# Myoelectric hand with below-elbow socket

**Who and why**
- For adults with small hands who have lost the right hand at about mid-forearm. The other hand is sound.
- Limb-fitting centres buy it, lend it to the wearer for years and pay for every repair out of a fixed fee.

**What it must do**
- Hold bottles and handles, pinch small things at the fingertips, hold a key against the side of the index finger, point, and carry a bag.
- Go from open hand to fist within 1.2 s.
- Carry 45 kg hanging in the bent fingers, and 25 kg on any one finger, without drawing power.
- Lift 1 kg on any finger or thumb pad.
- Take a 50 N push on the tip of any digit, from any side, without damage. A finger that is knocked shut gives, and comes back.
- Make 800 grips on one charge.

**Limits**
- Open hand at most 185 mm from the foot of the palm to the middle fingertip, and 85 mm across the knuckles.
- At most 0.9 kg with socket and battery.
- 7.4 V supply.
- Rain, kitchen splashes, dirt and sweat; no immersion.
- Skin-side materials to ISO 10993.

**What it must fit**
- The standard 45 mm quick-release wrist with its four-contact coaxial plug.
- Two standard muscle electrodes, 27 x 18 x 9.5 mm.
- A charger with a 5.5 x 2.1 mm plug.
- The wearer's arm: each socket is individual, and stays on without straps.

**Business**
- 500 a year, one hand size.
- Works cost at most €4,000, electronics and socket included.
- A fitter changes a finger in 15 minutes with hand tools.
- The maker is a medium-sized medical-device firm with machining, printing, moulding, electronics and assembly. Its regular suppliers cover castings, forgings, sheet metal, springs, rubber, textiles, heat treatment and plating.

---

**What the loads ask for**

The bag sets the drive. With the arm hanging and the knuckles bent 90°, I take the load 27 mm out along the first finger segment. On one finger, 25 kg is 245 N, or 6.6 N·m at the knuckle, and it must hang there with no current. The motor should therefore never feel it.

One motor pulling all the fingers would be cheapest, but pointing and the key grip need the index finger to move apart from the rest. So every digit gets its own drive.

A worm at each knuckle would lock by itself. In a finger this slim its wheel has a radius of about 6 mm, so 6.6 N·m puts 1,100 N on the teeth. At module 0.5 and 5 mm of face that is over 1,000 MPa. A screw spreads the same load over many turns of thread. I choose M4 x 0.7. Its lead angle is about 3.6°, so it locks with any friction above roughly 0.06, and its taps and gauges are standard.

**Four drives in a small palm**

With the motor in line behind the screw, a drive reaches 81 mm below its knuckle. Add 20 mm for foot and wiring, 7 mm by which the middle knuckle stands above the little one, and an 81 mm finger, and the hand is 189 mm long. That is over the limit. So I fold the drive: the motor lies 9.8 mm behind the screw, and a spur pair of 13 and 36 teeth, module 0.4, joins them at the bottom. The motor's tail runs up through the knuckle bar into a pocket in the finger's base. Each housing is 12.4 mm wide, and 14.2 at its foot, so four stand side by side.

The motor is a 10 mm coreless type with a 4:1 planetary head and an encoder. It stalls at 5.7 mN·m. Through 11.1:1 at 86%, and a 0.7 mm lead at 35%, that gives 170 N at the nut; the rated 1.5 mN·m gives 45 N. The nut moves 14 mm for 90° of knuckle, with 7.5 mm of lever on the straight finger and 8 mm in the fist. At 92°/s the fingers close in 0.98 s.

One flat link crosses inside the first segment and bends the middle joint, so a finger needs no second motor. The price is force at the tip. On a straight finger the tip segment turns 2.34 times as fast as the knuckle, so 1 kg on the pad counts at 36 + 33 x 2.34 = 113 mm. That is 1.1 N·m, or 147 N at the nut: under stall, but far over the rated load. The motor may lift it briefly, and then the screw holds.

A 50 N push on the tip counts at 139 mm and pulls 930 N, more than the 820 N from 25 kg. The thrust bearing is rated 1,590 N. The screw's least section, 5 mm², sees 186 MPa. Between nut and finger I put a phosphor bronze link with a 1.6 x 1.52 mm waist, which I estimate parts at 1,130 to 1,360 N. A laser-cut link then fails before the screw or the bearing, which suits a buyer who pays for repairs.

The link's upper pin rides in a curved slot of 20°. A knock folds the finger along the slot without touching the screw, and two torsion springs at the knuckle are there to bring it back.

**A thumb that the other hand sets**

Facing the fingers and lying beside them are two thumb positions 68° apart. A sixth motor could swing it, but would add a drive, a board and their mass at the far end of the arm. The wearer has a sound hand, and the cost aim settles it: a sprung roller in V notches holds each position, and a magnet and Hall switch report it.

The thumb's bend is powered. Its drive stands upside down inside the thumb, with the same motor, gears, screw and nut as the fingers, so each is bought or made 2,500 times a year. With 9.4 to 11 mm of lever it gives at least 1.6 N·m at stall; 1 kg on its pad asks about 0.8. A 50 N push on the tip puts about 480 N on its link, which should give way at 500 to 600 N, under its smaller bearing's 640 N.

**Frame, fingers and skin**

The fingers stand on a bar, screwed to the chassis. Under the bag I estimate 290 MPa in the chassis keel and 169 MPa in the bar's ribs. Cast A356 yields at about 185 MPa: the keel would give way, and the ribs would have only 9% in hand. So both are milled from 7075-T6, which yields at 500 MPa. The finger bases are too, because a 50 N push on a fingertip would bring cast ones to yield. All are anodised. The first segments and thumb sleeve are investment cast in A356 and then machined. They are forked or hollow, and milling these from solid as well would strain the cost aim further. Tip segments are moulded in PA6-GF30, with NBR pads. Links are laser cut, which needs no tool. Drive housings are milled and hard anodised, because the bronze nuts slide in them.

The thumb's root moves, and an open gap there would let dirt into the gears. One EPDM skin covers palm and thumb root, with folds that pay out as the thumb swings. It is compression moulded at 35 Shore A; a harder skin could pull the thumb out of its notch. A glass-filled nylon shell backs it, and a PC-ABS shell closes the back.

**Sockets made one at a time**

Every socket is different. Laminating and vacuum forming need a plaster positive and handwork for each, so I print both walls to the wearer's cast. The outer is stiff and 2.4 mm thick. The inner is flexible, 1.6 mm thick, and hooks over the elbow's bones. Apart from the bought electrodes and four stainless flange nuts, it is all that lies against the skin. The room between the walls takes the electrode leads and an air duct to an expulsion valve.

The 1,300 mAh battery lies between the end of the arm and the wrist. Four fingers at 1.25 A and the thumb held to 0.8 A make 5.8 A, and the boards' 0.175 A bring that to 5.98 of its 6 A. The electrodes come on top: if they draw more than the 25 mA left, the motors' current limits must be lowered before release. Wrist coupling, electrodes, battery, button and charging socket are bought.

Each finger motor's lead runs down behind its knuckle to a drive board on the back of the chassis. The thumb's lead has a loop in the palm, which the swing draws out. Four contacts cross the wrist: supply, ground and two muscle signals.

**Building and mending**

Drives are built on the bench and hung under the bar; then bar, palm shell, thumb, boards and skin go on. Fingers and back shell come last. Each finger is held by two screws and a drive pin with a clip, so once the back shell is off it lifts away without opening the palm. The pin draws out toward the little finger, so the neighbour on that side may have to come off first. A drive lies deeper: fingers, skin, thumb, both shells and bar come off first. That buys the short palm, but the skin is bonded on: whether the fixed fee bears a new one is still to be asked of the centres.

**Against the brief**

The thumb's earlier start is not yet in the model that follows. The set at the knuckle, not yet worked out for the milled finger bases, holds up its release.

- Length: met, 165 of 185 mm. Breadth across the knuckles: met, 74 of 85 mm.
- Mass: met by estimate, 0.8 of 0.9 kg: hand and wrist 435 g, socket 285 g, battery 80 g.
- Closing time: missed, at 1.54 s, if the thumb waits. The fingers take 0.98 s, but in the fist the thumb lies over them, and its 44° at 79°/s take another 0.56 s. The 1.2 s holds only if the thumb can start while the fingers still move. So the control must start it 0.5 s before they are shut, which makes 1.04 s in all; whether it clears them has to be tried.
- Grips: the separate drives and two thumb positions provide for them; the pinch and key grip are to be tested on objects.
- 25 kg on one finger: 820 N against a link that parts above 1,130 N; to be tested.
- 45 kg: to be tested. The chassis keel governs: I estimate 290 MPa there, and the milled 7075-T6 yields at 1.7 times that. In the bar's ribs, at 169 MPa, it is 3 times. Cast ribs would be within 9% of yield, and if they break, the bag falls; so I accept the milled bar's higher price.
- 1 kg on a pad: to be tested. At 147 of an estimated 170 N the motor is close to its stall, so it can only be a short lift.
- 50 N on a tip: missed. Pushed sideways, the thumb leaves its notch: either the detent must hold more, or its stops be shown to take the push unharmed. A finger pushed sideways bears on its base with 120 MPa; its cast segment and plastic tip are still to be worked out. From the back, once the slot is used up, a cast finger base would keep a lasting set of 0.1 mm at the knuckle; from the front, one corner of it would be at yield. The milled bases have 2.7 times the yield, which strains the cost but leaves that corner at 37% of it. What set remains from the back, here and after a knock, has still to be worked out. Roller, notch and the thumb's bronze link, which has only 20 N in hand, have to be tested.
- Knock: gives 20°. The springs' 7.4 N·mm on the straight finger has yet to be set against its weight and friction, to show that it comes back; beyond 20° the same set threatens.
- 800 grips: to be tested. The battery allows 5.9 A·s for each, less what the boards draw between grips: at 15 mA each, the five drive boards alone take 270 A·s an hour out of 4,680. That balance has to be worked out first.
- Splashes and dirt: to be tested. The finger joints are bare, the sound holes over the main board need a membrane that isn't in the model yet, and the skin's folds need a trial on the first moulding.
- ISO 10993: to be tested.
- Supply, wrist, electrodes and charger: met, by bought parts of those sizes.
- Strapless hold: to be tested on wearers.
- Finger change in 15 minutes: to be timed.
- €4,000: not costed, which has to be done before release. The shared drive, the hand-set thumb, the castings and the laser-cut links serve it; the milled chassis, bar and bases work against it.

design.py (build123d, millimetres) builds the pieces and their assembly, and ends with product, the parts list, where each made piece names the folder of its shop programs. Its other words: bodies: what moves as one, the first standing still; joins: how the copies of a body hold; joints: a tree, each at 0 in the pose drawn; stops: copies that meet at the end of a range; loops: pins that close a linkage; couples: gears, screws, belts and cables; followers: pushed along until they touch; springs: their two ends; cables: drawn only; order: each copy with the way it comes from, and how far; show: about six seconds of the product at work; stands: false if it is held, hung or bolted down; mounted: what a wall, door or bench holds; slings: cloth or cord fast to two bodies; bends: pressed aside as the other moves; carries: the load of its use; yearly: how many are made in a year; spec: the ratings, loads, sizes and flows of such a product; drives: what moves each axis; tools: tool points with their payload. Part 1 of 4:

FILE: design.py
"""Myoelectric right hand with five motors, on a quick-release wrist and a below-elbow socket.

The hand's frame has its origin on the wrist axis at the foot of the palm: z toward the knuckles, x toward the thumb,
the palm toward -y. Side outlines are (y, z), front outlines (x, z), plans (x, y).
"""
import math
from bisect import bisect
from functools import cache
from itertools import accumulate

from build123d import *


# ---------------------------------------------------------------- axes
WRIST_Z = 222                      # foot of the palm over the tip of the elbow
WRIST_RANGE = (-165, 165)
SOCKET_TURN = -12                  # the elbow's plane against the palm
# finger: knuckle x, knuckle z, fan, size, how far it is closed
FINGERS = {"index": (25.5, 79.5, 1, "long", 87), "middle": (7.5, 84, -2, "long", 87),
           "ring": (-10.5, 81, -5, "long", 83), "little": (-28, 77, -8, "short", 86)}
KNUCKLE_TRAVEL, HOOK_KG = 90, 45
FIRST_LENGTH = {"long": 36, "short": 31}
LINK_ROOT = (3.9, 3.9)             # coupling link's pin in the knuckle block
LINK_END = (-4.2, 2.6)             # and in the tip segment: the middle joint turns 1.14 times as far as the knuckle
LEVER, LEVER_ANGLE, SLOT_ARC = 9.8, 124, 20   # drive pin in the first segment, and the slot in which it gives way; the nut has 8 mm of lever in the fist
SWING_AT, SWING_TRAVEL = (18, -7), 68         # thumb's swing shaft
THUMB_SETTING = (-1, 7)                       # the fitter tilts its yoke, from meeting the index to meeting two fingers
THUMB_ARM, THUMB_Z, THUMB_PLANE = (5.3, 24.5), 18.5, 11   # from the thumb's base pin to that shaft; the pin's height; its turn
THUMB_LEAN, THUMB_CLOSED, THUMB_OPEN = 24, 8, 68          # forward from upright
THUMB_JOINT, THUMB_BEND = (-5.5, 54.5), 50                # tip joint in the thumb, and its angle
THUMB_LEVER, THUMB_LEVER_ANGLE = 11, 240                  # drive pin in the bracket
THUMB_ROOT, THUMB_ROOT_ANGLE, THUMB_END = 4.2, 226, (-4.4, 4.1)   # the pins of the thumb's link

# ---------------------------------------------------------------- pins, bushes, links
PIVOT_D, PIN_D, RUN, PRESS = 2.5, 2, 0.03, 0.02   # hardened pins, m6; holes are reamed so much over or under, those that grip a knurl to size
COATED_RUN = 0.07                                 # before hard anodising or nickel closes the bore by 0.025
KNURL, KNURL_L = 0.08, 1.5                        # at the end of a pin or bush that goes in last
BUSH_D, BUSH_BORE, BUSH_L, LEAD_IN = 4, 2.57, 3.6, 0.3   # pressing closes the bore by 0.02
LINK_T, THUMB_LINK_T, EYE_R, SHANK_W, LINK_SLOT = 1.52, 0.91, 2.2, 2.4, 1.8
# The drive links give way first. 25 kg on one finger pulls 820 N; its waist parts at 1130 to 1360 N, under the bearing's 1590 N and the screw's 1730 N.
# The thumb's goes at 500 to 600 N, under its bearing's 640 N.
DRIVE_LINK_L, DRIVE_LINK_WAIST, DRIVE_EYE_R = 11.5, 1.6, 2.6
DRIVE_PIN_D, DRIVE_PIN_HEAD, DRIVE_PIN_GRIP = 3, (4.5, 0.6), 14.5   # a slip fit; the grip is from head to clip
CLIP_GROOVE, CLIP_D, CLIP_T, CLIP_LAND = 2.3, 6, 0.6, 1   # DIN 6799
THUMB_DRIVE_LINK_L, THUMB_LINK_WAIST, THUMB_LINK_X = 10, 0.7, 6.35
# Each return spring gives 3.7 N mm on the straight finger and 8.9 N mm, at 1050 MPa, in the fist
SPRING_WIRE, SPRING_COIL, SPRING_TURNS, SPRING_PRELOAD, SPRING_LEGS, ARBOR_D = 0.45, 7.4, 4.8, 63, (4.6, 12), 6
SPRING_L = SPRING_WIRE * (SPRING_TURNS + 1 + (SPRING_PRELOAD + KNUCKLE_TRAVEL) / 360)   # wound up

# ---------------------------------------------------------------- drive: origin on the screw's axis, level with the motor's face
DRIVE_AT, THUMB_DRIVE_Z = (-8.3, -45.1), 40       # in a finger; in the thumb, where it stands upside down
MODULE, PINION_TEETH, WHEEL_TEETH, SHIFT, BACKLASH = 0.4, 13, 36, 0.5, 0.03
CENTRES = MODULE * (PINION_TEETH + WHEEL_TEETH) / 2
MOTOR_D, MOTOR_L, GEARHEAD_L, MOTOR_SHAFT_D, MOTOR_PILOT_D, MOTOR_SCREW_X, MOTOR_LEAD_Z = 10, 36, 9.7, 2.5, 4, 3.75, 34
MOTOR_FLAT, MOTOR_FLAT_FROM = 0.95, -2                # from the shaft's axis; where it begins
MOTOR_LEAD_D, LEAD_SLIT = 1.8, 2.4                    # the thumb's lead passes along a slit in its housing's back as the motor goes in
# Closing, a finger pulls on its screw: from the wheel through a thrust ball bearing to the housing's floor. Opening, the collar bears on the screw's bush.
# The thumb pushes: from the collar through a smaller bearing to the gear plate. Opening, a step on the wheel's hub bears on the plate. All are greased.
BEARING, THUMB_BEARING, WASHER_T, SEAT_PLAY = (6, 12, 4.5), (4, 9, 4), 1.2, 0.1   # bore, outside, width
END_PLAY = 0.2                                        # set by shoulders alone; 0.05 to 0.35 at the ends of their tolerances
FLOOR_T, FLANGE_TOP, FLANGE_R, GUARD_R, SEAT_Z, LEDGE_TOP, REAM_SHORT = 1.5, 1, 7.1, 7.8, -0.5, 3, 0.5
PLATE_T, HEAD_BACK, PLATE_SCREW, PLATE_DOWEL, SEAT_WINDOW = 1.52, 6, (5.1, 3.9), (2, 5, 6.4), 3.8   # the dowels' size, and the radius on which they stand
JOURNAL_D, COLLAR_D, COLLAR_UNDER, SEAT_DEPTH = THUMB_BEARING[0] - RUN, 6.1, THUMB_BEARING[2], THUMB_BEARING[2] + 2 * END_PLAY
SCREW_BUSH_D, SCREW_BUSH_FOOT = 5.5, 0.2
# The wheel sits on a flat, and a nut clamps it against the journal's shoulder
GEAR_TOP, GEAR_W, HUB_D, SHOULDER_Z, WHEEL_WEB, WHEEL_POCKET = SEAT_Z - BEARING[2], 2.5, 5, -0.25, 1, 10
STUB_D, STUB_FLAT, WHEEL_NUT, WHEEL_NUT_Z = 3, 1.25, (5.5, 2.4), GEAR_TOP - WHEEL_WEB
STUB_END, STUB_THREAD = WHEEL_NUT_Z - WHEEL_NUT[1] - 0.2, WHEEL_NUT_Z + 1
SCREW_D, LEAD, COLLAR_TOP, THREAD_FROM, SCREW_TOP, RELIEF_D = 4, 0.7, 4.8, 6.2, 23.3, 3
NUT_BORE, NUT_PIN_Z, NUT_L, NUT_THREAD, NUT_SLOT_Z = 6.4, 23, 25.4, 19.1, 20.3
NUT_D = NUT_BORE - COATED_RUN
GUIDE_Y, GUIDE_Z, GUIDE_D, GUIDE_L, NUT_FLAT, NUT_FLAT_R = -3.3, 21.7, 1.5, 6, -2.5, 0.8   # the guide pin lies across the nut's flat, bedded in the wall
HOUSING_L, HOUSING_HALF, HOUSING_NOSE, HOUSING_CORNER, MOTOR_BORE = 24.1, 6.2, 4.8, 2, 10.1
PILOT_D, PILOT_L = 8, 3.4                         # locates a finger's housing in the knuckle bar, and carries the nut's bore on through it
WAIST, WAIST_THREAD = (4.3, 4), 5.3               # two M2 holes beside the pilot

# ---------------------------------------------------------------- knuckle block and first segment: origin on the knuckle pin
DECK_TOP, DECK_UNDER = -17.5, DRIVE_AT[1] + HOUSING_L
POST_HALF, POST_R, POST_CAP_R, POST_SLOT_Z, ROOT_R = 3.5, 3.3, 2.7, -2, 0.6
NECK_X, RECESS_R, RECESS_ROOT = 2.4, 4.1, 1       # the post is recessed on both sides for the return springs
# A boss in each recess carries the spring and holds the pin over 4 mm: 50 N across the tip of a straight finger bears on it with 120 MPa, and loads its wall with 80
BOSS_X = 4.9
BLOCK_HALF, BLOCK_FRONT, BLOCK_BACK, BLOCK_ROOF, BLOCK_SHELF, BLOCK_KNEE, BLOCK_FLANGE = 6.7, -1.5, 7.6, -8.6, -5.7, -4.5, -9
BLOCK_BROW = (-10, -7.5)                          # the walls lean forward under the post, and carry its grip load down beside the motor
# A heel runs round the motor's lead, and props the block behind its screws when the finger is pushed from the back
HEEL_END, HEEL_R = 15, 3.5
BLOCK_SCREW, BLOCK_THREAD, BLOCK_POCKET_D, LEAD_SLOT_W, LEAD_SLOT_END = (4.3, 9.7), 4.4, 10.6, 2.6, 12.4
BLOCK_DOWEL, DOWEL_D, DOWEL_L, DOWEL_PROUD, DOWEL_SEAT = (3.8, 7.1), 1.5, 5, 1.5, (1.55, 2)   # the seat takes the end that stands proud
FORK_HALF, NECK_HALF, FORK_WALL, BACK_WALL, BACK_CHAMFER = 7.2, 6.3, 1.7, 1.3, 1.8
FIRST_BACK, EAR_R, BELLY_R, BACK_FROM, BACK_SHORT_OF, SLOT_W = (6.6, 5.6), (4.5, 4.2), 3.4, 7, 5.5, DRIVE_PIN_D + 0.1

# ---------------------------------------------------------------- tip segments: origin on the middle pin
# rows: z, half width, y of the parting, height of the back over it, depth of the pad under it
TIP_ROWS = {
    "long": [(4.9, 5.9, 0, 5.2, 5), (5.5, 6.4, 0, 5.7, 5), (6.8, 6.4, 0, 5.7, 5), (7.4, 5.9, 0, 5.1, 5), (16, 5.5, 0, 4.7, 5.3), (25.5, 4.9, 0, 4.7, 5),
             (33, 4.6, -2.4, 4.1, 5.2), (40, 4.2, -4.2, 3.1, 5.6), (42.8, 3.8, -4.7, 1.9, 5.9), (44.2, 3, -5, 0.8, 5.8)],
    "short": [(4.9, 5.7, 0, 5.2, 5), (5.5, 6.2, 0, 5.7, 5), (6.8, 6.2, 0, 5.7, 5), (7.4, 5.7, 0, 5.1, 5), (12, 5.2, 0, 4.7, 5.2), (16, 4.7, 0, 4.6, 5),
              (22, 4.2, -1.9, 3.9, 5), (27.5, 3.8, -3.4, 3, 5.3), (30, 3.5, -3.8, 1.9, 5.6), (31.2, 2.8, -4, 0.8, 5.5)],
    "thumb": [(4.9, 6.2, 0, 5.6, 6), (6, 6.2, 0, 5.9, 6), (7.4, 6.2, 0, 6.1, 6.2), (9, 6.9, 0, 6.2, 6.6), (13, 7.2, 0, 6.1, 7.2), (17, 7.1, 0, 5.7, 7.3),
              (21, 6.7, 0, 5, 7.2), (25, 5.9, 0.8, 3.2, 7.8), (27.5, 4.8, 1.2, 1.8, 7.8), (29, 3.2, 1.4, 0.6, 7.4)]}
TIP_WALL, TIP_RIM, TIP_DRAFT, PAD_FROM = 1.5, 1.6, 1.5, 9
# Each pad ends in a flat that stands out past the nail, its normal so many degrees off the tip's axis. In the pinch those of thumb and index lie on each other
PULP, PULP_PROUD = {"long": 36, "short": 36, "thumb": 40}, 0.5
PINCH = (39.5, 48)                 # the thumb's lean and the index knuckle's angle
TONGUE_HALF, TONGUE_R, LOBE_R, TIP_SLOT_Z = 4.3, 3.9, 2.5, 5.3

# ---------------------------------------------------------------- palm
# rows: z, x0, x1, y0, y1, fullness (back, front)
PALM = [(0, -22, 22.4, -22, 22, (2, 2), 0), (6, -24.4, 27.4, -21.3, 21.3, (2.4, 2.3), 0), (13, -28.9, 31.6, -20.7, 20.3, (3.1, 3), 0),
        (22, -32.3, 35.4, -20.4, 19.4, (4, 5.3), 0), (33, -34.5, 36.5, -20.1, 18.8, (4.4, 6), 0), (44, -35.4, 36.5, -18.8, 18.6, (4.5, 5.4), 0),
        (56.5, -35.5, 36.5, -17, 18.5, (4.5, 4.8), 0)]
CROWN = [(66, -36.3, 36.5, -17, 18.4, (4.5, 4.5), 0), (74, -36.5, 36.2, -17, 17.4, (4.5, 4.5), 0), (84, -35.5, 34.5, -17, 13.5, (4.2, 4.5), 0)]
PALM_TOP, SKIN = PALM[-1][0], 1.5
RIB_FIRST, RIB_PITCH, RIB_SLOPE, RIB_W, RIB_H = 17.4, 4, 8, 3.3, 1
RIB_ENDS = (-17.5, -15.7, -13.9, -12.1, -10.3, -8.5, -6.7, 5, 7)
SHELL_EDGE = [(0, 66.5), (14, 77.5), (14, 90)]
SHELL_TOP = [(-40, 74.5), (-19, 77.5), (-2, 81), (16, 81), (40, 76.5)]
LOW_SCREWS, HIGH_SCREWS = ([(-x, z), (x, z)] for x, z in ((14.2, 27.7), (15.4, 51.6)))   # of the back shell
BEEPER_AT = (-11.2, 11.6)
SHELL_SCREW_Y, SHELL_BOSS_D, SOUND_HOLES, SOUND_D = 18.2, 4.6, [(BEEPER_AT[0] + 2.8 * k, BEEPER_AT[1]) for k in (-1, 0, 1)], 1.5
KEY_Z, KEY_SIZE, KEY_FLOOR, KEY_LEAD_Z, KEY_HOLE = 42, (7, 11), 17.7, 36.5, 5.5   # the key's plug passes the hole
PALM_WALL, PALM_SHELL_Z, PALM_LIP = 1.2, (10, 53.8), 2                            # the hard shell under the cover
THUMB_GAP, PLUG_GAP = (9.5, 25.8), (-18, -6, 15)                                  # its notches, for the thumb's yoke and over the thumb's plug
PALM_POSTS, PALM_WELL_D, PALM_FLOOR = [(-22, 19.5), (4.5, 26)], 4.2, 1.5
PALM_RIB = (-27, 27, 50)                                                          # it bears on the drive housings
BAR_UNDER, BAR_RIM, BAR_FIT = 54, 1.5, 0.2
BAR_ARCH = [(-38, 60.5), (-10, 65.3), (8, 67.4), (39, 63.4)]      # height of the rim's front along x
BAR_RISE = [(-20, 0), (-9, 1), (1, 6)]                            # and how it climbs toward the back
BAR_SCREW_Y, BAR_SEAT_Z, BAR_BOSS_D, BAR_DOWEL = 7.6, 59, 7, (0, 12.5)
BAR_STEP_Z, BAR_RIB = 63, 2.4      # the facets meet midway between the fingers at this height; a rib runs under each step

# ---------------------------------------------------------------- chassis and boards
FOOT_Z, FOOT_TOP, FOOT_HALF, FOOT_FRONT = 1.5, 5, 13, -13.3
WEB_FRONT, WEB_BACK, SPINE_FRONT, CHANNEL_HALF, CORNER_R = 8, 10.5, 4.7, 5.6, 2.5
WEB_EDGE = [(16.5, FOOT_Z), (22, 8.5), (28, 24), (28, BAR_UNDER)]
LEDGE_Y, LEDGE_W, LEDGE_Z, LEDGE_THREAD = 15, 6.2, 49.3, 3.5
WINDOW = (-12.5, 12.5, 8, 22)
GUSSET_X, GUSSET_FRONT, GUSSET_R, KEEL_FROM, KEEL_GAP, SPINE_FROM = (-18, -15), -1.8, 3.2, 31, 0.3, 30.4
LUG_R, LUG_Z, SWING_SHAFT_D, HUB_R, HUB_GAP = 4.5, (5.4, 8.5, 21, 25.4), 4, 5.25, 0.1
# Two springs press the greased roller on a notch's straight flank, and so the bracket on its stop, against the pull of the cover's folds
STOP_Y, DETENT_Z, ROLLER_D, ROLLER_L = 5.3, (LUG_Z[1] + LUG_Z[2]) / 2, 3, 12
NOTCH, NOTCH_FLANK, NOTCH_PAST, NOTCH_R, NOTCH_LIP = 0.75, 40, 0.25, 1.7, 0.4   # the roller's lift; the flanks' slope; the root lies so far past the stop; radii of root and lip
DETENT_BORE, DETENT_FLOOR, DETENT_BORES, YOKE_SCREWS = 4.1, 7.2, [DETENT_Z + side * 3.9 for side in (-1, 1)], (DETENT_Z, 23)
ROLLER_Y = SWING_AT[1] + HUB_R - NOTCH + ROLLER_D / 2
DETENT_SPRING = (0.75, 3.9, DETENT_FLOOR - ROLLER_Y - ROLLER_D / 2, 7.9)   # music wire (EN 10270-1 DH), outside, fitted and free length
YOKE_THREAD, BOARD_THREAD, CABLE_HOLE = 7.6, 4.6, 8
YOKE_DIP = 0.8                     # the foot slopes away under the tilted yoke
BOARD_Y, BOARD_T, BOARD_BOSS_D, RELIEF = 11.5, 0.8, 4.4, (9.6, 3.4, 1)
MAIN_EDGE = [(-15.5, 0), (15.5, 0), (18.9, 4), (18.9, 7.6), (15, 7.6), (15, 21), (-24.5, 21), (-24.5, 14), (-22.3, 8)]   # cut back from the yoke's screws
MAIN_Z, MAIN_H, MAIN_SCREWS = 4, max(z for _, z in MAIN_EDGE), [(-19.5, 11), (15, 4.4)]
MAIN_PORTS, INDEX_PORT = {"little": -19, "ring": -7.4, "key": -1, "middle": 5.4}, (MAIN_EDGE[4][0], 14.9)   # sockets along the top edge, and on the cut edge
MAIN_FRONT_PORTS = {"vibrator": (-8.5, 14), "thumb": (-0.5, 14.4), "hall": (8, 14), "wrist": (0, 6.5)}   # on the palm side, in the window
DRIVER_SIZE, DRIVER_SCREW, DRIVER_LEADS = (13.5, 18.7), (0, 5.4), 1.6
DRIVER_X, DRIVER_Z, THUMB_DRIVER_AT = {"index": 22.3, "middle": 7.5, "ring": -7.5, "little": -22.3}, 30.2, (7.5, -8.6, 7.5)
PEG_Z = (40.5, 43.5)               # pegs between the drive boards keep them from turning
HALL_AT, VIBRATOR_AT = (0.5, 17), (3, 11.5)

# ---------------------------------------------------------------- thumb
SLEEVE_R, SLEEVE_RIDGE, SLEEVE_CORNER, SLEEVE_WALL, SLEEVE_Z = 9.1, 4, (2.6, 1, 6.5), 1.15, (20, 48.1, 49.2, 49.9)   # foot, deck's underside, deck, rim
NUT_DOME = (7.6, 48.9, 50)         # in the deck, over the wheel's nut: bore, ceiling, top
SLEEVE_SCREW, SLEEVE_SEAT, HEAD_L, THUMB_LUG_R = (3.9, 7.9), 7.85, 11, 3.6   # the screw's y and z in the drive
THUMB_EAR_R, THUMB_FORK, THUMB_FORK_Z, THUMB_STEP_Y, THUMB_SLIT = 2.8, 3.7, 32, 5.6, 7.4
BULB_R, BOOT_WALL, CUFF = 13.5, 1.2, (-6, 30, 12)   # the cuff's edge: y, z, and its rise toward the front
ARM_UNDER = -5.2                   # of the bracket's arm
BOOT = [(-BULB_R, -BULB_R, BULB_R, -19.7, BULB_R, (2, 2.3), 0), (4, -13.1, 13.1, -20, 12.9, (2, 2.4), -0.3), (9, -12, 12, -20.4, 10.6, (2.3, 2.6), -1.5),
        (15, -10.9, 10.9, -20.7, 9.2, (2.8, 2.9), -3.2), (21, -10.5, 10.5, -20.9, 8.8, (3.1, 3.1), -4), (35, -10.4, 10.4, -20.8, 8.7, (3.1, 3.1), -4)]
# Two folds and a mound join the boot to the palm. Toward the palm's middle they hold 42 mm of rubber, of which the full swing draws out 39
FOLDS, FOLD_Y, FOLD_PITCH, FOLD_W, FOLD_WALL = [(16.5, 15.8), (15.7, 17.2), (14.6, 18.3)], -28.8, 4.4, 3.4, 1.2   # centre x and radius; the first one's place
FOLD_NECK, MOUND_BACK = (18, 11.8), [(16.6, 7.5), (12, 11.5)]   # centre x and radius between them; the mound's radius so far behind its rim

# ---------------------------------------------------------------- wrist
RING_D, PLATE_D, SPIGOT_D, PLATE_UNDER, RING_TOP, RING_FOOT = 45, 44.4, 40.6, -6, -6.2, -12.5
RING_LINE = (-11, 0.5, 0.25)       # a fine groove sets off a bead at the ring's foot: z, width, depth
COUPLING_D, COUPLING_TOP, COUPLING_PCD, INSERT_D, INSERT_SEAT, COAX_D = 30, -2, 20, 38, -15, 12
SKIRT_D, SKIRT_BORE, SKIRT_END, SKIRT_GROOVES, WRIST_BORE = 41, 35, -25.5, (-14.4, -23.6), 10
RING_BORE, SKIRT_GROOVE = INSERT_D + 0.04, (1.1, 0.5)
LOCK_D, LOCK_PITCH, LOCK_BORE, LOCK_Z, LOCK_RELIEF, LOCK_RELIEF_D = 40, 0.75, 35.1, (-9.4, -6.4), (-10.9, -9.6), 40.2   # the insert's lock ring
LOBE_D, LOBE_FLOOR, INSERT_LOBES = 3.6, -17.2, (17.1, (-15, 75, 165, 255))                         # they key the insert in the ring
RING_SCREW_Z, RING_SCREW_ANGLES, RING_WASHER = -19.3, (-75, 15, 150), (3.2, 11, 0.8)
CHARGER_ANGLE, FITTING_Z, FITTING_HOLE, FITTING_WALL = 15, -31.5, 8.2, 2.4
BUTTON_ANGLE = CHARGER_ANGLE + 180   # below the ring, where its body and lugs have room

# ---------------------------------------------------------------- socket: rows as for the palm
SOCKET = [(-218, -5, 110, -38.5, 38.5, 2.6), (-208, -15, 104, -38.5, 38.5, 2.6), (-195, -22.4, 96, -38.3, 38.3, 2.6), (-180, -25.7, 86, -38, 38, 2.5),
          (-160, -26.7, 72, -37.5, 37.5, 2.4), (-140, -27.4, 55, -36.5, 36.5, 2.3), (-122, -27.2, 38.5, -35, 35, 2.2), (-108, -26.8, 32.2, -33, 33, 2.2),
          (-89, -26, 30.8, -30.3, 30.3, 2.1), (-69, -25.8, 29.2, -27.8, 27.8, 2), (-58, -25.6, 26.8, -26.4, 26.4, 2), (-47, -25.3, 24.6, -25.2, 25.2, 2),
          (-35, -24.6, 23.7, -24.3, 24.3, 2), (-22, -23.6, 23.2, -23.5, 23.5, 2), (RING_FOOT, -22.8, 22.8, -22.8, 22.8, 2)]
SOCKET_WALL, TRIM_TURN = 2.4, 6
SOCKET_TRIM = [(56, -118), (41.5, -134, 8), (53, -170, 60), (57.5, -201, 20), (43, -214, 18), (10, -211, 60), (-40, -208)]
LINER = [(-224, 7, 109, -35.7, 35.7, 2.6), (-208, -10.5, 100, -35.7, 35.7, 2.6), (-195, -18.7, 92, -35.5, 35.5, 2.6), (-180, -22.4, 82, -35.2, 35.2, 2.5),
         (-164, -23.6, 70, -34.6, 34.6, 2.4), (-150, -23.6, 56, -33, 33, 2.3), (-138, -22.6, 41, -27.6, 27.6, 2.3), (-126, -21.5, 29, -23.6, 23.6, 2.4),
         (-112, -20.5, 23.5, -22, 22, 2.4), (-103, -17.8, 19, -19, 19, 2.2), (-97, -14, 14.5, -14.6, 14.6, 2.1), (-93, -10.5, 10.8, -10.8, 10.8, 2)]
LINER_WALL = 1.6
LINER_TRIM = [(56, -120), (37.5, -139, 8), (51, -171, 60), (55, -201, 22), (31.5, -229.4, 18), (7, -209, 15), (-40, -204)]
PLUG_Z, PLUG = -113, (8, 5)        # head and stem of the air valve in the crook of the arm
# A duct leads the air from the inner socket's end to that valve as the arm goes in. The socket hangs on the elbow's bones, not by suction
VENT_D, VENT_Z, VENT_RISE, VENT_PORT_L = 2.4, (-116, -106, -98.5), 0.8, 8
VENT_MOUTH, VALVE_L = (5, 9.4), 6.8   # the mouth's rim and floor under the valve's seat
DRAIN_Z, DRAIN_D = -88.5, 2        # in the front, lets sweat out of the room between the two sockets
FASTENERS = [(21, -152.5, 5), (35.5, -173.5, 4)]   # x, z, thread; the same pair again in the far wall
# The nuts' barrels run through both walls: the hook load bears on them with 9 MPa, and 14 at the most when it hangs off centre
BARREL_L, BARREL_WALL, FLANGE_D, FLANGE_T, FASTENER_PAD = 4, 1, 12, 1, (14, 20, 6)   # the pad's top, foot and height
BARREL_NECK = (3, 1.7)             # a hexagon, so much wider than the thread and so long, keeps each nut from turning in the inner socket
CRADLE_X, CRADLE_Y, CRADLE_Z = (-9, 0, 9), (-6, 6), (-84, -100, -110)   # ribs in which the inner socket's end seats, clear of the battery
ELECTRODE, ELECTRODE_AT, ELECTRODE_TILT, ELECTRODE_LEG = (18, 27, 9.5), (3.5, 18.4, -119), 12, (2.4, 4, 4.4)
# A foam pad behind each electrode, squeezed against a seat in the outer socket, holds it on its legs with 11 N; the arm pushes with 5 to 10
ELECTRODE_PAD, ELECTRODE_PAD_FITTED, ELECTRODE_PLAY = (12, 18, 3), 2.2, 0.2
BATTERY, BATTERY_AT, RAIL_X, RAIL_END, RAIL_T, PAD_T = (34, 14, 50), (0, 0, -39), 13, -80, 2, 5
BATTERY_GAP, COLLAR_W, COLLAR_Z = 1.5, 2, (-9, -34)   # the foam is squeezed by a quarter
LEAD_PLUG, LEAD_PLUG_AT = (6, 4.6, 6), (9, 15, -69)   # each half of a plug pair that hangs beside the battery
WAY_OUT = 35                       # the inner socket leaves at this angle to the forearm

PITCH = {1.6: 0.35, 2: 0.4, 2.5: 0.45, 3: 0.5, 4: 0.7, 5: 0.8}
CLEAR = {1.6: 1.8, 2: 2.2, 2.5: 2.7, 3: 3.4, 4: 4.5}
CUT, KEEP = Mode.SUBTRACT, Mode.INTERSECT
SIDE, FRONT, PLAN = Plane.YZ, Plane.XZ, Plane.XY
ALONG = Plane(origin=(0, 0, 0), x_dir=(0, 0, 1), z_dir=(0, 1, 0))   # rows run along z
X, Y, Z = Vector(1, 0, 0), Vector(0, 1, 0), Vector(0, 0, 1)


# ================================================================ sketches and features
def polar(r, angle, about=(0, 0)):
    return about[0] + r * math.cos(math.radians(angle)), about[1] + r * math.sin(math.radians(angle))


def bearing(a, b):
    return math.degrees(math.atan2(b[1] - a[1], b[0] - a[0]))


def swung(p, angle, about=(0, 0)):
    """p, turned by angle and set off from about."""
    return polar(math.hypot(*p), bearing((0, 0), p) + angle, about)


def closed(runs):
    """A face from points and three-point arcs, joined by lines."""
    edges = []
    for run, after in zip(runs, runs[1:] + runs[:1]):
        if len(run) == 3:
            edges.append(Edge.make_three_point_arc(*run))
        if math.dist(run[-1], after[0]) > 1e-6:
            edges.append(Edge.make_line(run[-1], after[0]))
    return Face(Wire(edges))


def outline(*corners):
    """A sketch through corners (x, y) or (x, y, radius)."""
    runs = []
    for before, corner, after in zip(corners[-1:] + corners[:-1], corners, corners[1:] + corners[:1]):
        at, r = corner[:2], corner[2] if len(corner) > 2 else 0
        a, b = bearing(at, before), bearing(at, after)
        half = ((b - a + 180) % 360 - 180) / 2
        leg, rise = r / abs(math.tan(math.radians(half))), r / abs(math.sin(math.radians(half))) - r
        runs.append([polar(leg, a, at), polar(rise, a + half, at), polar(leg, b, at)] if r else [at])
    return closed(runs)


def belt(*discs):
    """A sketch drawn tight round discs (x, y, radius), anticlockwise; a negative radius is a hollow."""
    ways = [bearing(a, b) + math.degrees(math.asin((a[2] - b[2]) / math.dist(a[:2], b[:2]))) for a, b in zip(discs, discs[1:] + discs[:1])]
    runs = []
    for (x, y, r), come, go in zip(discs, ways[-1:] + ways[:-1], ways):
        sweep = (go - come) % 360 - (360 if r < 0 else 0)
        runs.append([polar(r, come - 90 + sweep * k / 2, (x, y)) for k in range(3)] if r else [(x, y)])
    return closed(runs)


def rect(x0, x1, y0, y1, r=0):
    return outline((x0, y0, r), (x1, y0, r), (x1, y1, r), (x0, y1, r))


def disc(d, at=(0, 0)):
    return Face(Wire.make_circle(d / 2, Plane(origin=(*at, 0))))


def oval(a, b, at=(0, 0)):
    return Pos(*at) * Face(Wire([Edge.make_ellipse(a, b)]))


def hexagon(across):
    return outline(*(polar(across / math.sqrt(3), 60 * k) for k in range(6)))


def mirrored(*corners):
    """The corners of one side, and back down the other."""
    return [*corners, *((-c[0], *c[1:]) for c in reversed(corners))]


def pad(sketch, plane, start, end, mode=Mode.ADD):
    """Extrudes a sketch between two offsets of a plane."""
    extrude(plane.offset(start) * sketch, amount=end - start, dir=plane.z_dir, mode=mode)


def prism(sketch, plane, start, end):
    return Solid.extrude(plane.offset(start) * sketch, plane.z_dir * (end - start))


def lathe(*corners, mode=Mode.ADD, at=Location()):
    """Revolves corners (radius, z) about z."""
    revolve(at * (FRONT * outline(*corners)), Axis.Z.located(at), mode=mode)


def rod(at, way, d, length, mode=Mode.ADD):
    add(Solid.make_cylinder(d / 2, length, Plane(origin=at, z_dir=way)), mode=mode)


def hole(at, way, d, depth):
    rod(at, way, d, depth, CUT)


def cross_hole(at, d):
    """Right through, along x."""
    hole((-20, *at), X, d, 40)


def cone(at, way, d0, d1, length):
    return Solid.make_cone(d0 / 2, d1 / 2, length, Plane(origin=at, z_dir=way))


def pin_hole(at, d, *faces):
    """A cross hole with a lead-in on the faces at these x."""
    cross_hole(at, d)
    for x in faces:
        add(cone((x, *at), X * -x, d + 2 * LEAD_IN, d, LEAD_IN), mode=CUT)


def tapped(at, way, d, depth):
    """A blind thread, drilled two pitches deeper."""
    r, floor = (d - PITCH[d]) / 2, depth + 2 * PITCH[d]
    lathe((0, 0), (d / 2, 0), (d / 2, depth), (r, depth), (r, floor), (0, floor + 0.6 * r), mode=CUT, at=Location(Plane(origin=at, z_dir=way)))


def gear(teeth, shift):
    """Involute teeth of 20 degrees, the first on +x."""
    pitch, slope = MODULE * teeth / 2, math.radians(20)
    base, tip, root = pitch * math.cos(slope), pitch + MODULE * (1 + shift), pitch - MODULE * (1.25 - shift)
    involute = lambda a: math.tan(a) - a
    thick = MODULE * (math.pi / 2 + 2 * shift * math.tan(slope)) - BACKLASH
    half = lambda r: math.degrees(thick / 2 / pitch + involute(slope) - involute(math.acos(min(base / r, 1))))
    radii, runs = (root, (root + tip) / 2, tip), []
    for k in range(teeth):
        runs += [[polar(r, 360 * k / teeth + side * half(r)) for r in radii[::-side]] for side in (-1, 1)]
    return closed(runs)


# ================================================================ sculpted bodies
def section(x, y0, y1, z0, z1, n, mid, side=0):
    """The outline across the rows at x. n: 2 an ellipse, 6 nearly square, (above, below mid); both halves lean in from mid, for draft."""
    y, half, edges = (y0 + y1) / 2, (y1 - y0) / 2, []
    for high, power in zip((z1 - mid, z0 - mid), n):
        lean = min(0.02 * abs(high), 0.6 * half)
        turns = [k * math.pi / 400 for k in range(401)]
        rise = [abs(math.sin(t)) ** (2 / power) if 0 < k < 400 else 0 for k, t in enumerate(turns)]
        fine = [Vector(x, y + (half - lean * r) * math.copysign(abs(math.cos(t)) ** (2 / power), math.cos(t)), mid + high * r) for t, r in zip(turns, rise)]
        run = [0, *accumulate((b - a).length for a, b in zip(fine, fine[1:]))]
        spots = [(bisect(run, s := run[-1] * k / 12) - 1, s) for k in range(1, 12)]
        points = [fine[0], *(fine[i] + (fine[i + 1] - fine[i]) * ((s - run[i]) / (run[i + 1] - run[i])) for i, s in spots), fine[-1]]
        ways = [Vector(0, -lean, way * high).normalized() * (run[-1] / 12) for way in (1, -1)]
        edges.append(Edge.make_spline(points, ways, parameters=list(range(13)), scale=False))
    return Wire([edges[side < 0], Edge.make_line((x, y0, mid), (x, y1, mid))] if side else edges)


def domed(row, depth):
    """Rows that close an end."""
    x, y0, y1, z0, z1, n, mid = row
    y = (y0 + y1) / 2
    return [(x + depth * (1 - math.sqrt(1 - f * f)), y + (y0 - y) * f, y + (y1 - y) * f, mid + (z0 - mid) * f, mid + (z1 - mid) * f, n, mid)
            for f in (0.12, 0.2, 0.3, 0.4, 0.5, 0.6, 0.7, 0.8, 0.87, 0.93, 0.97, 0.99, 1)]


def even(rows, count=24):
    """Rows at even steps, on curves that pass through the given ones and never overshoot them."""
    flat = [(*r[:5], *r[5], r[6]) for r in rows]
    steps = [math.hypot(b[0] - a[0], max(abs(v - u) for u, v in zip(a[1:5], b[1:5]))) for a, b in zip(flat, flat[1:])]
    rates = [[(v - u) / h for u, v in zip(a, b)] for a, b, h in zip(flat, flat[1:], steps)]
    slopes = [rates[0], *([2 * p * q / (p + q) if p * q > 0 else 0 for p, q in zip(a, b)] for a, b in zip(rates, rates[1:])), rates[-1]]
    out = []
    for i in range(count):
        s, k = i * sum(steps) / (count - 1), 0
        while k < len(steps) - 1 and s > steps[k]:
            s, k = s - steps[k], k + 1
        t, h = s / steps[k], steps[k]
        r = [(1 + 2 * t) * (1 - t) ** 2 * a + t * (1 - t) ** 2 * h * p + t * t * (3 - 2 * t) * b + t * t * (t - 1) * h * q
             for a, b, p, q in zip(flat[k], flat[k + 1], slopes[k], slopes[k + 1])]
        out.append((*r[:5], (r[5], r[6]), r[7]))
    return out


def laid(rows, wall=0, start=0, end=0):
    """The rows of a body, or of the room inside its wall, which runs past an open end. start, end: the depth of a dome."""
    rows = [(*r[:5], r[5] if isinstance(r[5], tuple) else (r[5], r[5]), r[6] if len(r) > 6 else 0) for r in rows]
    near = [(rows[max(k - 1, 0)], rows[min(k + 1, len(rows) - 1)]) for k in range(len(rows))]
    rows = [(r[0], *(r[i] + wall * math.hypot(1, (b[i] - a[i]) / (b[0] - a[0])) * (1 if i % 2 else -1) for i in range(1, 5)), *r[5:]) for r, (a, b) in zip(rows, near)]
    for way, dome in ((1, start), (-1, end)):
        first, *rest = rows[::way]
        first = (first[0] + way * (wall if dome else -0.3 * bool(wall)), *first[1:])
        rows = ((domed(first, way * (dome - wall)) if dome else [first]) + rest)[::way]
    return even(rows)


def body(rows, wall=0, side=0, start=0, end=0):
    """A smooth solid along z through rows. side: only the back (1) or the front (-1); a room then reaches past the seam."""
    return Solid.make_loft([ALONG * section(*r[:6], r[6] - side * bool(wall), side) for r in laid(rows, wall, start, end)])


def on_skin(rows, z, angle):
    """The point of laid rows at height z, at angle from the front toward +x."""
    k = min(max(bisect([r[0] for r in rows], z), 1), len(rows) - 1)
    a, b = ((*r[:5], *r[5], r[6]) for r in rows[k - 1:k + 1])
    _, x0, x1, y0, y1, back, front, mid = (u + (v - u) * (z - a[0]) / (b[0] - a[0]) for u, v in zip(a, b))
    dy, dx = polar(1, angle)
    deep, n = (mid - y0, front) if dy > 0 else (y1 - mid, back)
    r = (abs(2 * dx / (x1 - x0)) ** n + abs(dy / deep) ** n) ** (-1 / n)
    return Vector((x0 + x1) / 2 + r * dx * (1 - 0.04 * r * abs(dy) / (x1 - x0)), mid - r * dy, z)


def seat(rows, z, angle):
    """The plane that touches the skin there, its normal outward."""
    across, up = on_skin(rows, z, angle + 2) - on_skin(rows, z, angle - 2), on_skin(rows, z + 2, angle) - on_skin(rows, z - 2, angle)
    return Plane(origin=on_skin(rows, z, angle), x_dir=across, z_dir=across.cross(up))


def angle_at(rows, x, height):
    """Where the front of the skin passes x; height gives z for each x."""
    return min((k / 2 for k in range(-178, 179)), key=lambda a: abs(on_skin(rows, height(x), a).X - x))


# ================================================================ linkages
def meet(p, r, q, s, side):
    """The point r from p and s from q."""
    d = math.dist(p, q)
    return polar(r, bearing(p, q) + side * math.degrees(math.acos((d * d + r * r - s * s) / (2 * d * r))), p)


def link_length(size):
    return math.dist(LINK_ROOT, (LINK_END[0], LINK_END[1] + FIRST_LENGTH[size]))


def finger_pose(size, angle):
    """Middle pin, link's end, the tip segment's angle, drive pin and nut pin with the knuckle at angle."""
    middle, drive = swung((0, FIRST_LENGTH[size]), angle), polar(LEVER, LEVER_ANGLE + angle)
    end = meet(middle, math.hypot(*LINK_END), LINK_ROOT, link_length(size), -1)
    nut = (DRIVE_AT[0], drive[1] - math.sqrt(DRIVE_LINK_L ** 2 - (drive[0] - DRIVE_AT[0]) ** 2))
    return middle, end, (bearing(middle, end) - bearing((0, 0), LINK_END) + 90) % 360 - 90, drive, nut


def thumb_pose(lean):
    """In the thumb's own frame: the root of its link, the drive pin and the nut pin."""
    root, drive = polar(THUMB_ROOT, THUMB_ROOT_ANGLE - lean), polar(THUMB_LEVER, THUMB_LEVER_ANGLE - lean)
    return root, drive, (-CENTRES, drive[1] + math.sqrt(THUMB_DRIVE_LINK_L ** 2 - (drive[0] + CENTRES) ** 2))


THUMB_LINK_END = swung((-THUMB_END[0], THUMB_END[1]), -THUMB_BEND, THUMB_JOINT)
THUMB_LINK_L = math.dist(thumb_pose(THUMB_LEAN)[0], THUMB_LINK_END)
NUT_ENDS = [finger_pose("long", a)[4][1] - DRIVE_AT[1] - NUT_PIN_Z for a in (KNUCKLE_TRAVEL, 0)]   # the nut's foot in the drive: closed, open
MOTOR_Y = DRIVE_AT[0] + CENTRES

# frames, in the hand
KNUCKLE = {name: Pos(x, 0, z) * Rot(0, fan, 0) for name, (x, z, fan, _, _) in FINGERS.items()}
BRACKET = Pos(*SWING_AT, THUMB_Z) * Rot(0, 0, THUMB_PLANE) * Pos(-THUMB_ARM[0], -THUMB_ARM[1], 0)
THUMB = BRACKET * Rot(THUMB_LEAN, 0, 0)
THUMB_TIP = THUMB * Pos(0, *THUMB_JOINT) * Rot(-THUMB_BEND, 0, 0) * Rot(0, 0, 180)
DRIVE = {**{name: at * Pos(0, *DRIVE_AT) for name, at in KNUCKLE.items()}, "thumb": THUMB * Pos(0, -CENTRES, THUMB_DRIVE_Z) * Rot(0, 180, 0)}


def point(frame, *at):
    return (frame * Pos(*at)).position


def way(frame, *along):
    return point(frame, *along) - frame.position


def finger_x(name, z, offset=0):
    """Where a line beside a finger's axis is at height z."""
    x, top, fan = FINGERS[name][:3]
    return x + offset / math.cos(math.radians(fan)) + (z - top) * math.tan(math.radians(fan))


NEIGHBOURS = list(zip(list(FINGERS)[1:], FINGERS))   # left and right of each gap
BAR_SCREWS = [((finger_x(a, BAR_UNDER) + finger_x(b, BAR_UNDER)) / 2, BAR_SCREW_Y) for a, b in NEIGHBOURS]
WRIST_SCREWS = [polar(COUPLING_PCD / 2, a) for a in (30, 150, 210, 330)]
WAIST_SCREWS = [(side * WAIST[0], WAIST[1]) for side in (-1, 1)]
PLATE_SCREWS = [(side * PLATE_SCREW[0], PLATE_SCREW[1]) for side in (-1, 1)]
PLATE_DOWELS = [polar(PLATE_DOWEL[2], angle) for angle in (210, 330)]
MOTOR_SCREWS = [(side * MOTOR_SCREW_X, CENTRES) for side in (-1, 1)]
BLOCK_SCREWS = [(side * BLOCK_SCREW[0], BLOCK_SCREW[1]) for side in (-1, 1)]
BLOCK_DOWELS = [(side * BLOCK_DOWEL[0], BLOCK_DOWEL[1]) for side in (-1, 1)]
BOARD_SCREWS = [*((x + DRIVER_SCREW[0], DRIVER_Z + DRIVER_SCREW[1], 1.6) for x in DRIVER_X.values()), *((x, MAIN_Z + z, 2) for x, z in MAIN_SCREWS)]
YOKE_SLOT = [(SWING_AT[0] - (YOKE_SCREWS[1] - YOKE_SCREWS[0]) * math.sin(math.radians(a)), YOKE_SCREWS[1]) for a in THUMB_SETTING[::-1]]   # its ends
THUMB_DRIVER = Pos(*THUMB_DRIVER_AT) * Rot(0, 0, 90)
THUMB_DRIVER_SCREW = tuple(point(THUMB_DRIVER, *DRIVER_SCREW, 0))[:2]


# ================================================================ the drive
def housing_plan():
    x, r = HOUSING_HALF - HOUSING_CORNER, HOUSING_CORNER
    return belt((0, 0, HOUSING_NOSE), (x, 0.2, r), (0, CENTRES, HOUSING_HALF), (-x, 0.2, r))


def housing_flange():
    """Backs the bearing; its nose stands out past the teeth and keeps the palm shell off them."""
    return belt((0, FLANGE_R - GUARD_R, FLANGE_R), (FLANGE_R - 4, 1.5, 4), (HOUSING_HALF, HEAD_BACK, 0), (-HOUSING_HALF, HEAD_BACK, 0), (4 - FLANGE_R, 1.5, 4))


def make_drive_housing():
    """The motor stands on its floor. The bores for nut, bush and motor's pilot are reamed in one set-up."""
    r, top, bore, bush, seat = (PILOT_D - COATED_RUN) / 2, HOUSING_L + PILOT_L, NUT_BORE / 2, SCREW_BUSH_D / 2, (BEARING[1] + SEAT_PLAY) / 2
    with BuildPart() as part:
        pad(housing_plan(), PLAN, -FLOOR_T, HOUSING_L)
        pad(housing_flange(), PLAN, -FLOOR_T, FLANGE_TOP)
        lathe((0, HOUSING_L), (r, HOUSING_L), (r, top - LEAD_IN), (r - LEAD_IN, top), (0, top))
        lathe((0, -FLOOR_T), (seat + 0.2, -FLOOR_T), (seat, 0.2 - FLOOR_T), (seat, SEAT_Z), (bush, SEAT_Z), (bush, LEDGE_TOP), (bore - 0.1, LEDGE_TOP),
              (bore - 0.1, LEDGE_TOP + REAM_SHORT), (bore, LEDGE_TOP + REAM_SHORT), (bore, top), (0, top), mode=CUT)
        hole((0, CENTRES, 0), Z, MOTOR_BORE, HOUSING_L)
        hole((0, CENTRES, 0), -Z, MOTOR_PILOT_D + RUN, FLOOR_T)
        for at in MOTOR_SCREWS:
            hole((*at, 0), -Z, CLEAR[1.6], FLOOR_T)
        cross_hole((GUIDE_Y, GUIDE_Z), GUIDE_D)
        for at in WAIST_SCREWS:
            tapped((*at, HOUSING_L), -Z, 2, WAIST_THREAD)
    return part.part


SCREW_BUSH = [((SCREW_BUSH_D + RUN) / 2 - 0.2, SCREW_BUSH_FOOT), ((SCREW_BUSH_D + RUN) / 2, SCREW_BUSH_FOOT + 0.2), ((SCREW_BUSH_D + RUN) / 2, LEDGE_TOP),
              (COLLAR_D / 2, LEDGE_TOP), (COLLAR_D / 2, COLLAR_UNDER - END_PLAY)]
SCREW_BUSH_BORE = THUMB_BEARING[0] + RUN


def make_screw_bush():
    """Pressed down the nut's bore, until its flange lies on the ledge."""
    with BuildPart() as part:
        lathe((SCREW_BUSH_BORE / 2, SCREW_BUSH_FOOT), *SCREW_BUSH, (SCREW_BUSH_BORE / 2, SCREW_BUSH[-1][1]))
    return part.part


STUB_R = (STUB_D - 0.02) / 2
LEAD_SCREW = [(0, STUB_END), (STUB_R - LEAD_IN, STUB_END), (STUB_R, STUB_END + LEAD_IN), (STUB_R, SHOULDER_Z), (JOURNAL_D / 2, SHOULDER_Z), (JOURNAL_D / 2, COLLAR_UNDER),
              (COLLAR_D / 2, COLLAR_UNDER), (COLLAR_D / 2, COLLAR_TOP), (RELIEF_D / 2, COLLAR_TOP), (RELIEF_D / 2, THREAD_FROM), (SCREW_D / 2, THREAD_FROM),
              (SCREW_D / 2, SCREW_TOP - 0.5), (SCREW_D / 2 - 0.5, SCREW_TOP), (0, SCREW_TOP)]
LEAD_NUT = [(0, 0), (NUT_D / 2 - LEAD_IN, 0), (NUT_D / 2, LEAD_IN), (NUT_D / 2, NUT_L - 0.8), (NUT_D / 2 - 0.8, NUT_L), (0, NUT_L)]
WHEEL_HUB = [((HUB_D - RUN) / 2 - 0.1, SHOULDER_Z), ((HUB_D - RUN) / 2, SHOULDER_Z - 0.1), ((HUB_D - RUN) / 2, -PLATE_T - END_PLAY),
             ((BEARING[0] - RUN) / 2, -PLATE_T - END_PLAY), ((BEARING[0] - RUN) / 2, GEAR_TOP)]


def make_lead_screw():
    """No hole crosses it: its least section, 5 mm2 in the wheel nut's thread, sees 270 MPa when the drive link parts."""
    with BuildPart() as part:
        lathe(*LEAD_SCREW)
        pad(rect(STUB_FLAT, STUB_D, -STUB_D, STUB_D), PLAN, STUB_END, SHOULDER_Z, CUT)
    return part.part

def nut_flat():
    return rect(-NUT_D, NUT_FLAT, GUIDE_Z - NUT_ENDS[1] - GUIDE_D / 2, GUIDE_Z - NUT_ENDS[0] + GUIDE_D / 2, NUT_FLAT_R)


def make_lead_nut():
    """A plunger with a clevis; the guide pin across its flat keeps it from turning, and the flat's round ends stop its stroke, with 100 MPa at a stall."""
    r = NUT_D / 2
    with BuildPart() as part:
        lathe(*LEAD_NUT)
        tapped((0, 0, 0), Z, SCREW_D, NUT_THREAD)
        pad(rect(-LINK_SLOT / 2, LINK_SLOT / 2, -r, r), PLAN, NUT_SLOT_Z, NUT_L, CUT)
        pad(nut_flat(), SIDE, -r, r, CUT)
        cross_hole((0, NUT_PIN_Z), PIN_D)
    return part.part


def wheel_bore():
    return disc(STUB_D) & rect(-2, STUB_FLAT + RUN / 2, -2, 2)


def make_screw_wheel():
    """Its underside is hollowed for the nut and its socket."""
    with BuildPart() as part:
        pad(gear(WHEEL_TEETH, -SHIFT), PLAN, GEAR_TOP - GEAR_W, GEAR_TOP)
        lathe((0, SHOULDER_Z), *WHEEL_HUB, (0, GEAR_TOP))
        hole((0, 0, WHEEL_NUT_Z), -Z, WHEEL_POCKET, GEAR_W)
        pad(wheel_bore(), PLAN, WHEEL_NUT_Z, SHOULDER_Z, CUT)
    return part.part


def pinion_bore():
    """Bonded on the flat of the motor's shaft."""
    return disc(MOTOR_SHAFT_D + RUN) & rect(-2, MOTOR_FLAT + RUN / 2, -2, 2)


def make_pinion():
    with BuildPart() as part:
        pad(gear(PINION_TEETH, SHIFT), PLAN, 0, GEAR_W)
        pad(pinion_bore(), PLAN, 0, GEAR_W, CUT)
    return part.part


# ================================================================ links and bushes
def eyes(length, thickness, d):
    for x in (0, length):
        pad(disc(2 * EYE_R, (x, 0)), PLAN, 0, thickness)
        hole((x, 0, 0), Z, d, thickness)


def make_coupling_link(size="long"):
    """Its shank is set off, to pass behind the knuckle pin and before the middle pin."""
    length, w = link_length(size), SHANK_W / 2
    with BuildPart() as part:
        pad(outline((0, -0.4 - w), (length, 0.9 - w), (length, 0.9 + w), (0, -0.4 + w)), PLAN, 0, LINK_T)
        eyes(length, LINK_T, PIN_D + COATED_RUN)
    return part.part


def make_short_coupling_link():
    return make_coupling_link("short")


def make_thumb_link():
    with BuildPart() as part:
        pad(rect(0, THUMB_LINK_L, -SHANK_W / 2, SHANK_W / 2), PLAN, 0, THUMB_LINK_T)
        eyes(THUMB_LINK_L, THUMB_LINK_T, PIN_D + COATED_RUN)
    return part.part


def make_drive_link(length=DRIVE_LINK_L, eye=DRIVE_EYE_R, bore=DRIVE_PIN_D + RUN, width=DRIVE_LINK_WAIST):
    r = 3
    waist = width / 2 + r
    with BuildPart() as part:
        pad(belt((0, 0, EYE_R), (length / 2, -waist, -r), (length, 0, eye), (length / 2, waist, -r)), PLAN, 0, LINK_T)
        hole((0, 0, 0), Z, PIN_D + RUN, LINK_T)
        hole((length, 0, 0), Z, bore, LINK_T)
    return part.part


def make_thumb_drive_link():
    return make_drive_link(THUMB_DRIVE_LINK_L, EYE_R, PIVOT_D - PRESS, THUMB_LINK_WAIST)


def make_bush():
    """The knurl at its foot is not drawn"""
    inner, outer = BUSH_BORE / 2, (BUSH_D + RUN) / 2
    with BuildPart() as part:
        lathe((inner, 0), (outer, 0), (outer, BUSH_L - 0.2), (outer - 0.2, BUSH_L), (inner, BUSH_L))
    return part.part


KNUCKLE_BUSH = [((BUSH_D + RUN) / 2 - 0.2, FORK_HALF), ((BUSH_D + RUN) / 2, FORK_HALF - 0.2), ((BUSH_D + RUN) / 2, FORK_HALF - FORK_WALL),
                (ARBOR_D / 2, FORK_HALF - FORK_WALL), (ARBOR_D / 2, BOSS_X + 0.1)]


def make_knuckle_bush():
    """Pressed into the fork from inside, up to its collar, which runs against the post's boss."""
    with BuildPart() as part:
        lathe((BUSH_BORE / 2, FORK_HALF), *KNUCKLE_BUSH, (BUSH_BORE / 2, KNUCKLE_BUSH[-1][1]))
    return part.part


# ================================================================ the finger
SPRING_X = NECK_X + 0.15
SPRING_FOOT = (SPRING_X + 0.3, RECESS_R - SPRING_WIRE / 2, -SPRING_LEGS[0])
SPRING_TIP = (FORK_HALF - FORK_WALL - 1.2, FIRST_BACK[0] - BACK_WALL - SPRING_WIRE / 2, SPRING_LEGS[1])
SPRING_DRAWN = min(f[4] for f in FINGERS.values())


def post_side():
    return belt((-POST_R, BLOCK_ROOF, 0), (BLOCK_BACK, BLOCK_ROOF, 0), (BLOCK_BACK, BLOCK_KNEE, 0), (*LINK_ROOT, POST_CAP_R), (0, 0, POST_R))


def spring_recess():
    return outline((-6, BLOCK_SHELF), (RECESS_R, BLOCK_SHELF, RECESS_ROOT), (RECESS_R, RECESS_R, RECESS_R), (-6, RECESS_R))


def block_plan():
    x, y = BLOCK_SCREW
    return belt((-BLOCK_HALF, BLOCK_FRONT, 0), (BLOCK_HALF, BLOCK_FRONT, 0), (BLOCK_HALF, BLOCK_BACK, 0), (x, y, 2.1), (0, HEEL_END - HEEL_R, HEEL_R), (-x, y, 2.1), (-BLOCK_HALF, BLOCK_BACK, 0))


def block_side():
    """Its shelf is bevelled in front, for the first segment's belly in the fist."""
    return outline((BLOCK_FRONT, DECK_TOP), (BLOCK_BACK, DECK_TOP), (BLOCK_BACK, BLOCK_SHELF), (0, BLOCK_SHELF), *((-POST_R, z) for z in reversed(BLOCK_BROW)))


@cache
def block_body():
    """Stands over the tail of the motor."""
    with BuildPart() as part:
        pad(block_plan(), PLAN, DECK_TOP, BLOCK_FLANGE)
        pad(block_side(), SIDE, -BLOCK_HALF, BLOCK_HALF)
        pad(post_side(), SIDE, -POST_HALF, POST_HALF)
        fillet([e for e in part.edges() if abs(abs(e.center().X) - POST_HALF) < 0.01 and abs(e.center().Z - BLOCK_SHELF) < 0.01], ROOT_R)
        for side in (-1, 1):
            pad(spring_recess(), SIDE, side * NECK_X, side * BLOCK_HALF, CUT)
        pad(disc(ARBOR_D), SIDE, -BOSS_X, BOSS_X)
        hole((0, MOTOR_Y, DECK_TOP), Z, BLOCK_POCKET_D, BLOCK_ROOF - DECK_TOP)
        pad(outline(*mirrored((POST_HALF, DECK_TOP), (POST_HALF, BLOCK_ROOF, 1.5))), FRONT, 0, POST_R, CUT)
        pad(belt(*((0, y, LEAD_SLOT_W / 2) for y in (MOTOR_Y, LEAD_SLOT_END))), PLAN, DECK_TOP, BLOCK_ROOF, CUT)
    return part.part


def make_knuckle_block():
    with BuildPart() as part:
        add(block_body())
        pad(rect(-LINK_SLOT / 2, LINK_SLOT / 2, -10, 10), PLAN, POST_SLOT_Z, 10, CUT)
        pin_hole((0, 0), PIVOT_D - PRESS, BOSS_X)
        cross_hole(LINK_ROOT, PIN_D)
        for at in BLOCK_DOWELS:
            hole((*at, DECK_TOP), Z, *DOWEL_SEAT)
        for at in BLOCK_SCREWS:
            hole((*at, DECK_TOP), Z, CLEAR[2], BLOCK_FLANGE - DECK_TOP)
    return part.part


def first_channel(size, hollow):
    """The outside of the first segment, or the room between its walls."""
    length, (wall, back, cut) = FIRST_LENGTH[size], (FORK_WALL, BACK_WALL, 1) if hollow else (0, 0, BACK_CHAMFER)
    rows = ((-6, FORK_HALF, FIRST_BACK[0]), (13, FORK_HALF, FIRST_BACK[0]), (length - 8, NECK_HALF, FIRST_BACK[1]), (length + 6, NECK_HALF, FIRST_BACK[1]))
    return Solid.make_loft([(Pos(0, 0, z) * outline(*mirrored((w - wall, -12 - wall), (w - wall, y - back - cut), (w - wall - cut, y - back)))).outer_wire()
                            for z, w, y in rows], ruled=True)


def drive_slot():
    inner, outer, a, b = LEVER - SLOT_W / 2, LEVER + SLOT_W / 2, LEVER_ANGLE - math.degrees((SLOT_W - DRIVE_PIN_D) / 2 / LEVER), LEVER_ANGLE - SLOT_ARC
    return closed([[polar(outer, b), polar(outer, (a + b) / 2), polar(outer, a)], [polar(outer, a), polar(SLOT_W / 2, a + 90, polar(LEVER, a)), polar(inner, a)],
                   [polar(inner, a), polar(inner, (a + b) / 2), polar(inner, b)], [polar(inner, b), polar(SLOT_W / 2, b - 90, polar(LEVER, b)), polar(outer, b)]])


@cache
def first_casting(size):
    """A channel, open to the palm, forked at both ends."""
    length = FIRST_LENGTH[size]
    with BuildPart() as part:
        add(first_channel(size, False))
        pad(belt((0, 0, EAR_R[0]), (9, BACK_FROM + 3, 0), (9, length - 9, 0), (0, length, EAR_R[1]), (-14.6, length - 11, -10), (*polar(LEVER, LEVER_ANGLE), BELLY_R)),
            SIDE, -10, 10, KEEP)
        add(first_channel(size, True), mode=CUT)
        for half, z0, z1 in ((FORK_HALF, -10, BACK_FROM), (NECK_HALF, length - BACK_SHORT_OF, length + 10), (FORK_WALL + 1.5, -10, BACK_FROM + 3.5)):
            pad(rect(FORK_WALL - half, half - FORK_WALL, z0, z1, 1.2), FRONT, -10, 0, CUT)
    return part.part


def make_first_segment(size="long"):
    with BuildPart() as part:
        add(first_casting(size))
        cross_hole((0, 0), BUSH_D)
        pin_hole((0, FIRST_LENGTH[size]), PIVOT_D - PRESS, NECK_HALF)
        pad(drive_slot(), SIDE, -10, 10, CUT)
    return part.part


def make_short_first_segment():
    return make_first_segment("short")


def make_return_spring(side=1):
    """Round a boss of the post, drawn as a ring; one leg on the wall of the block's recess, one under the first segment's back."""
    r, tip = SPRING_COIL / 2, swung(SPRING_TIP[1:], SPRING_DRAWN)
    root = meet((0, 0), r, tip, math.sqrt(math.hypot(*tip) ** 2 - r * r), -1)
    with BuildPart() as part:
        pad(disc(SPRING_COIL + SPRING_WIRE + 0.02), SIDE, side * SPRING_X, side * (SPRING_X + SPRING_L))
        cross_hole((0, 0), SPRING_COIL - SPRING_WIRE - 0.02)
        for leg in (((SPRING_FOOT[0], r, 0), SPRING_FOOT), ((SPRING_X + SPRING_L - 0.3, *root), (SPRING_TIP[0], *tip))):
            a, b = (Vector(side * x, y, z) for x, y, z in leg)
            rod(a, b - a, SPRING_WIRE, (b - a).length)
    return part.part


def make_left_return_spring():
    return make_return_spring(-1)
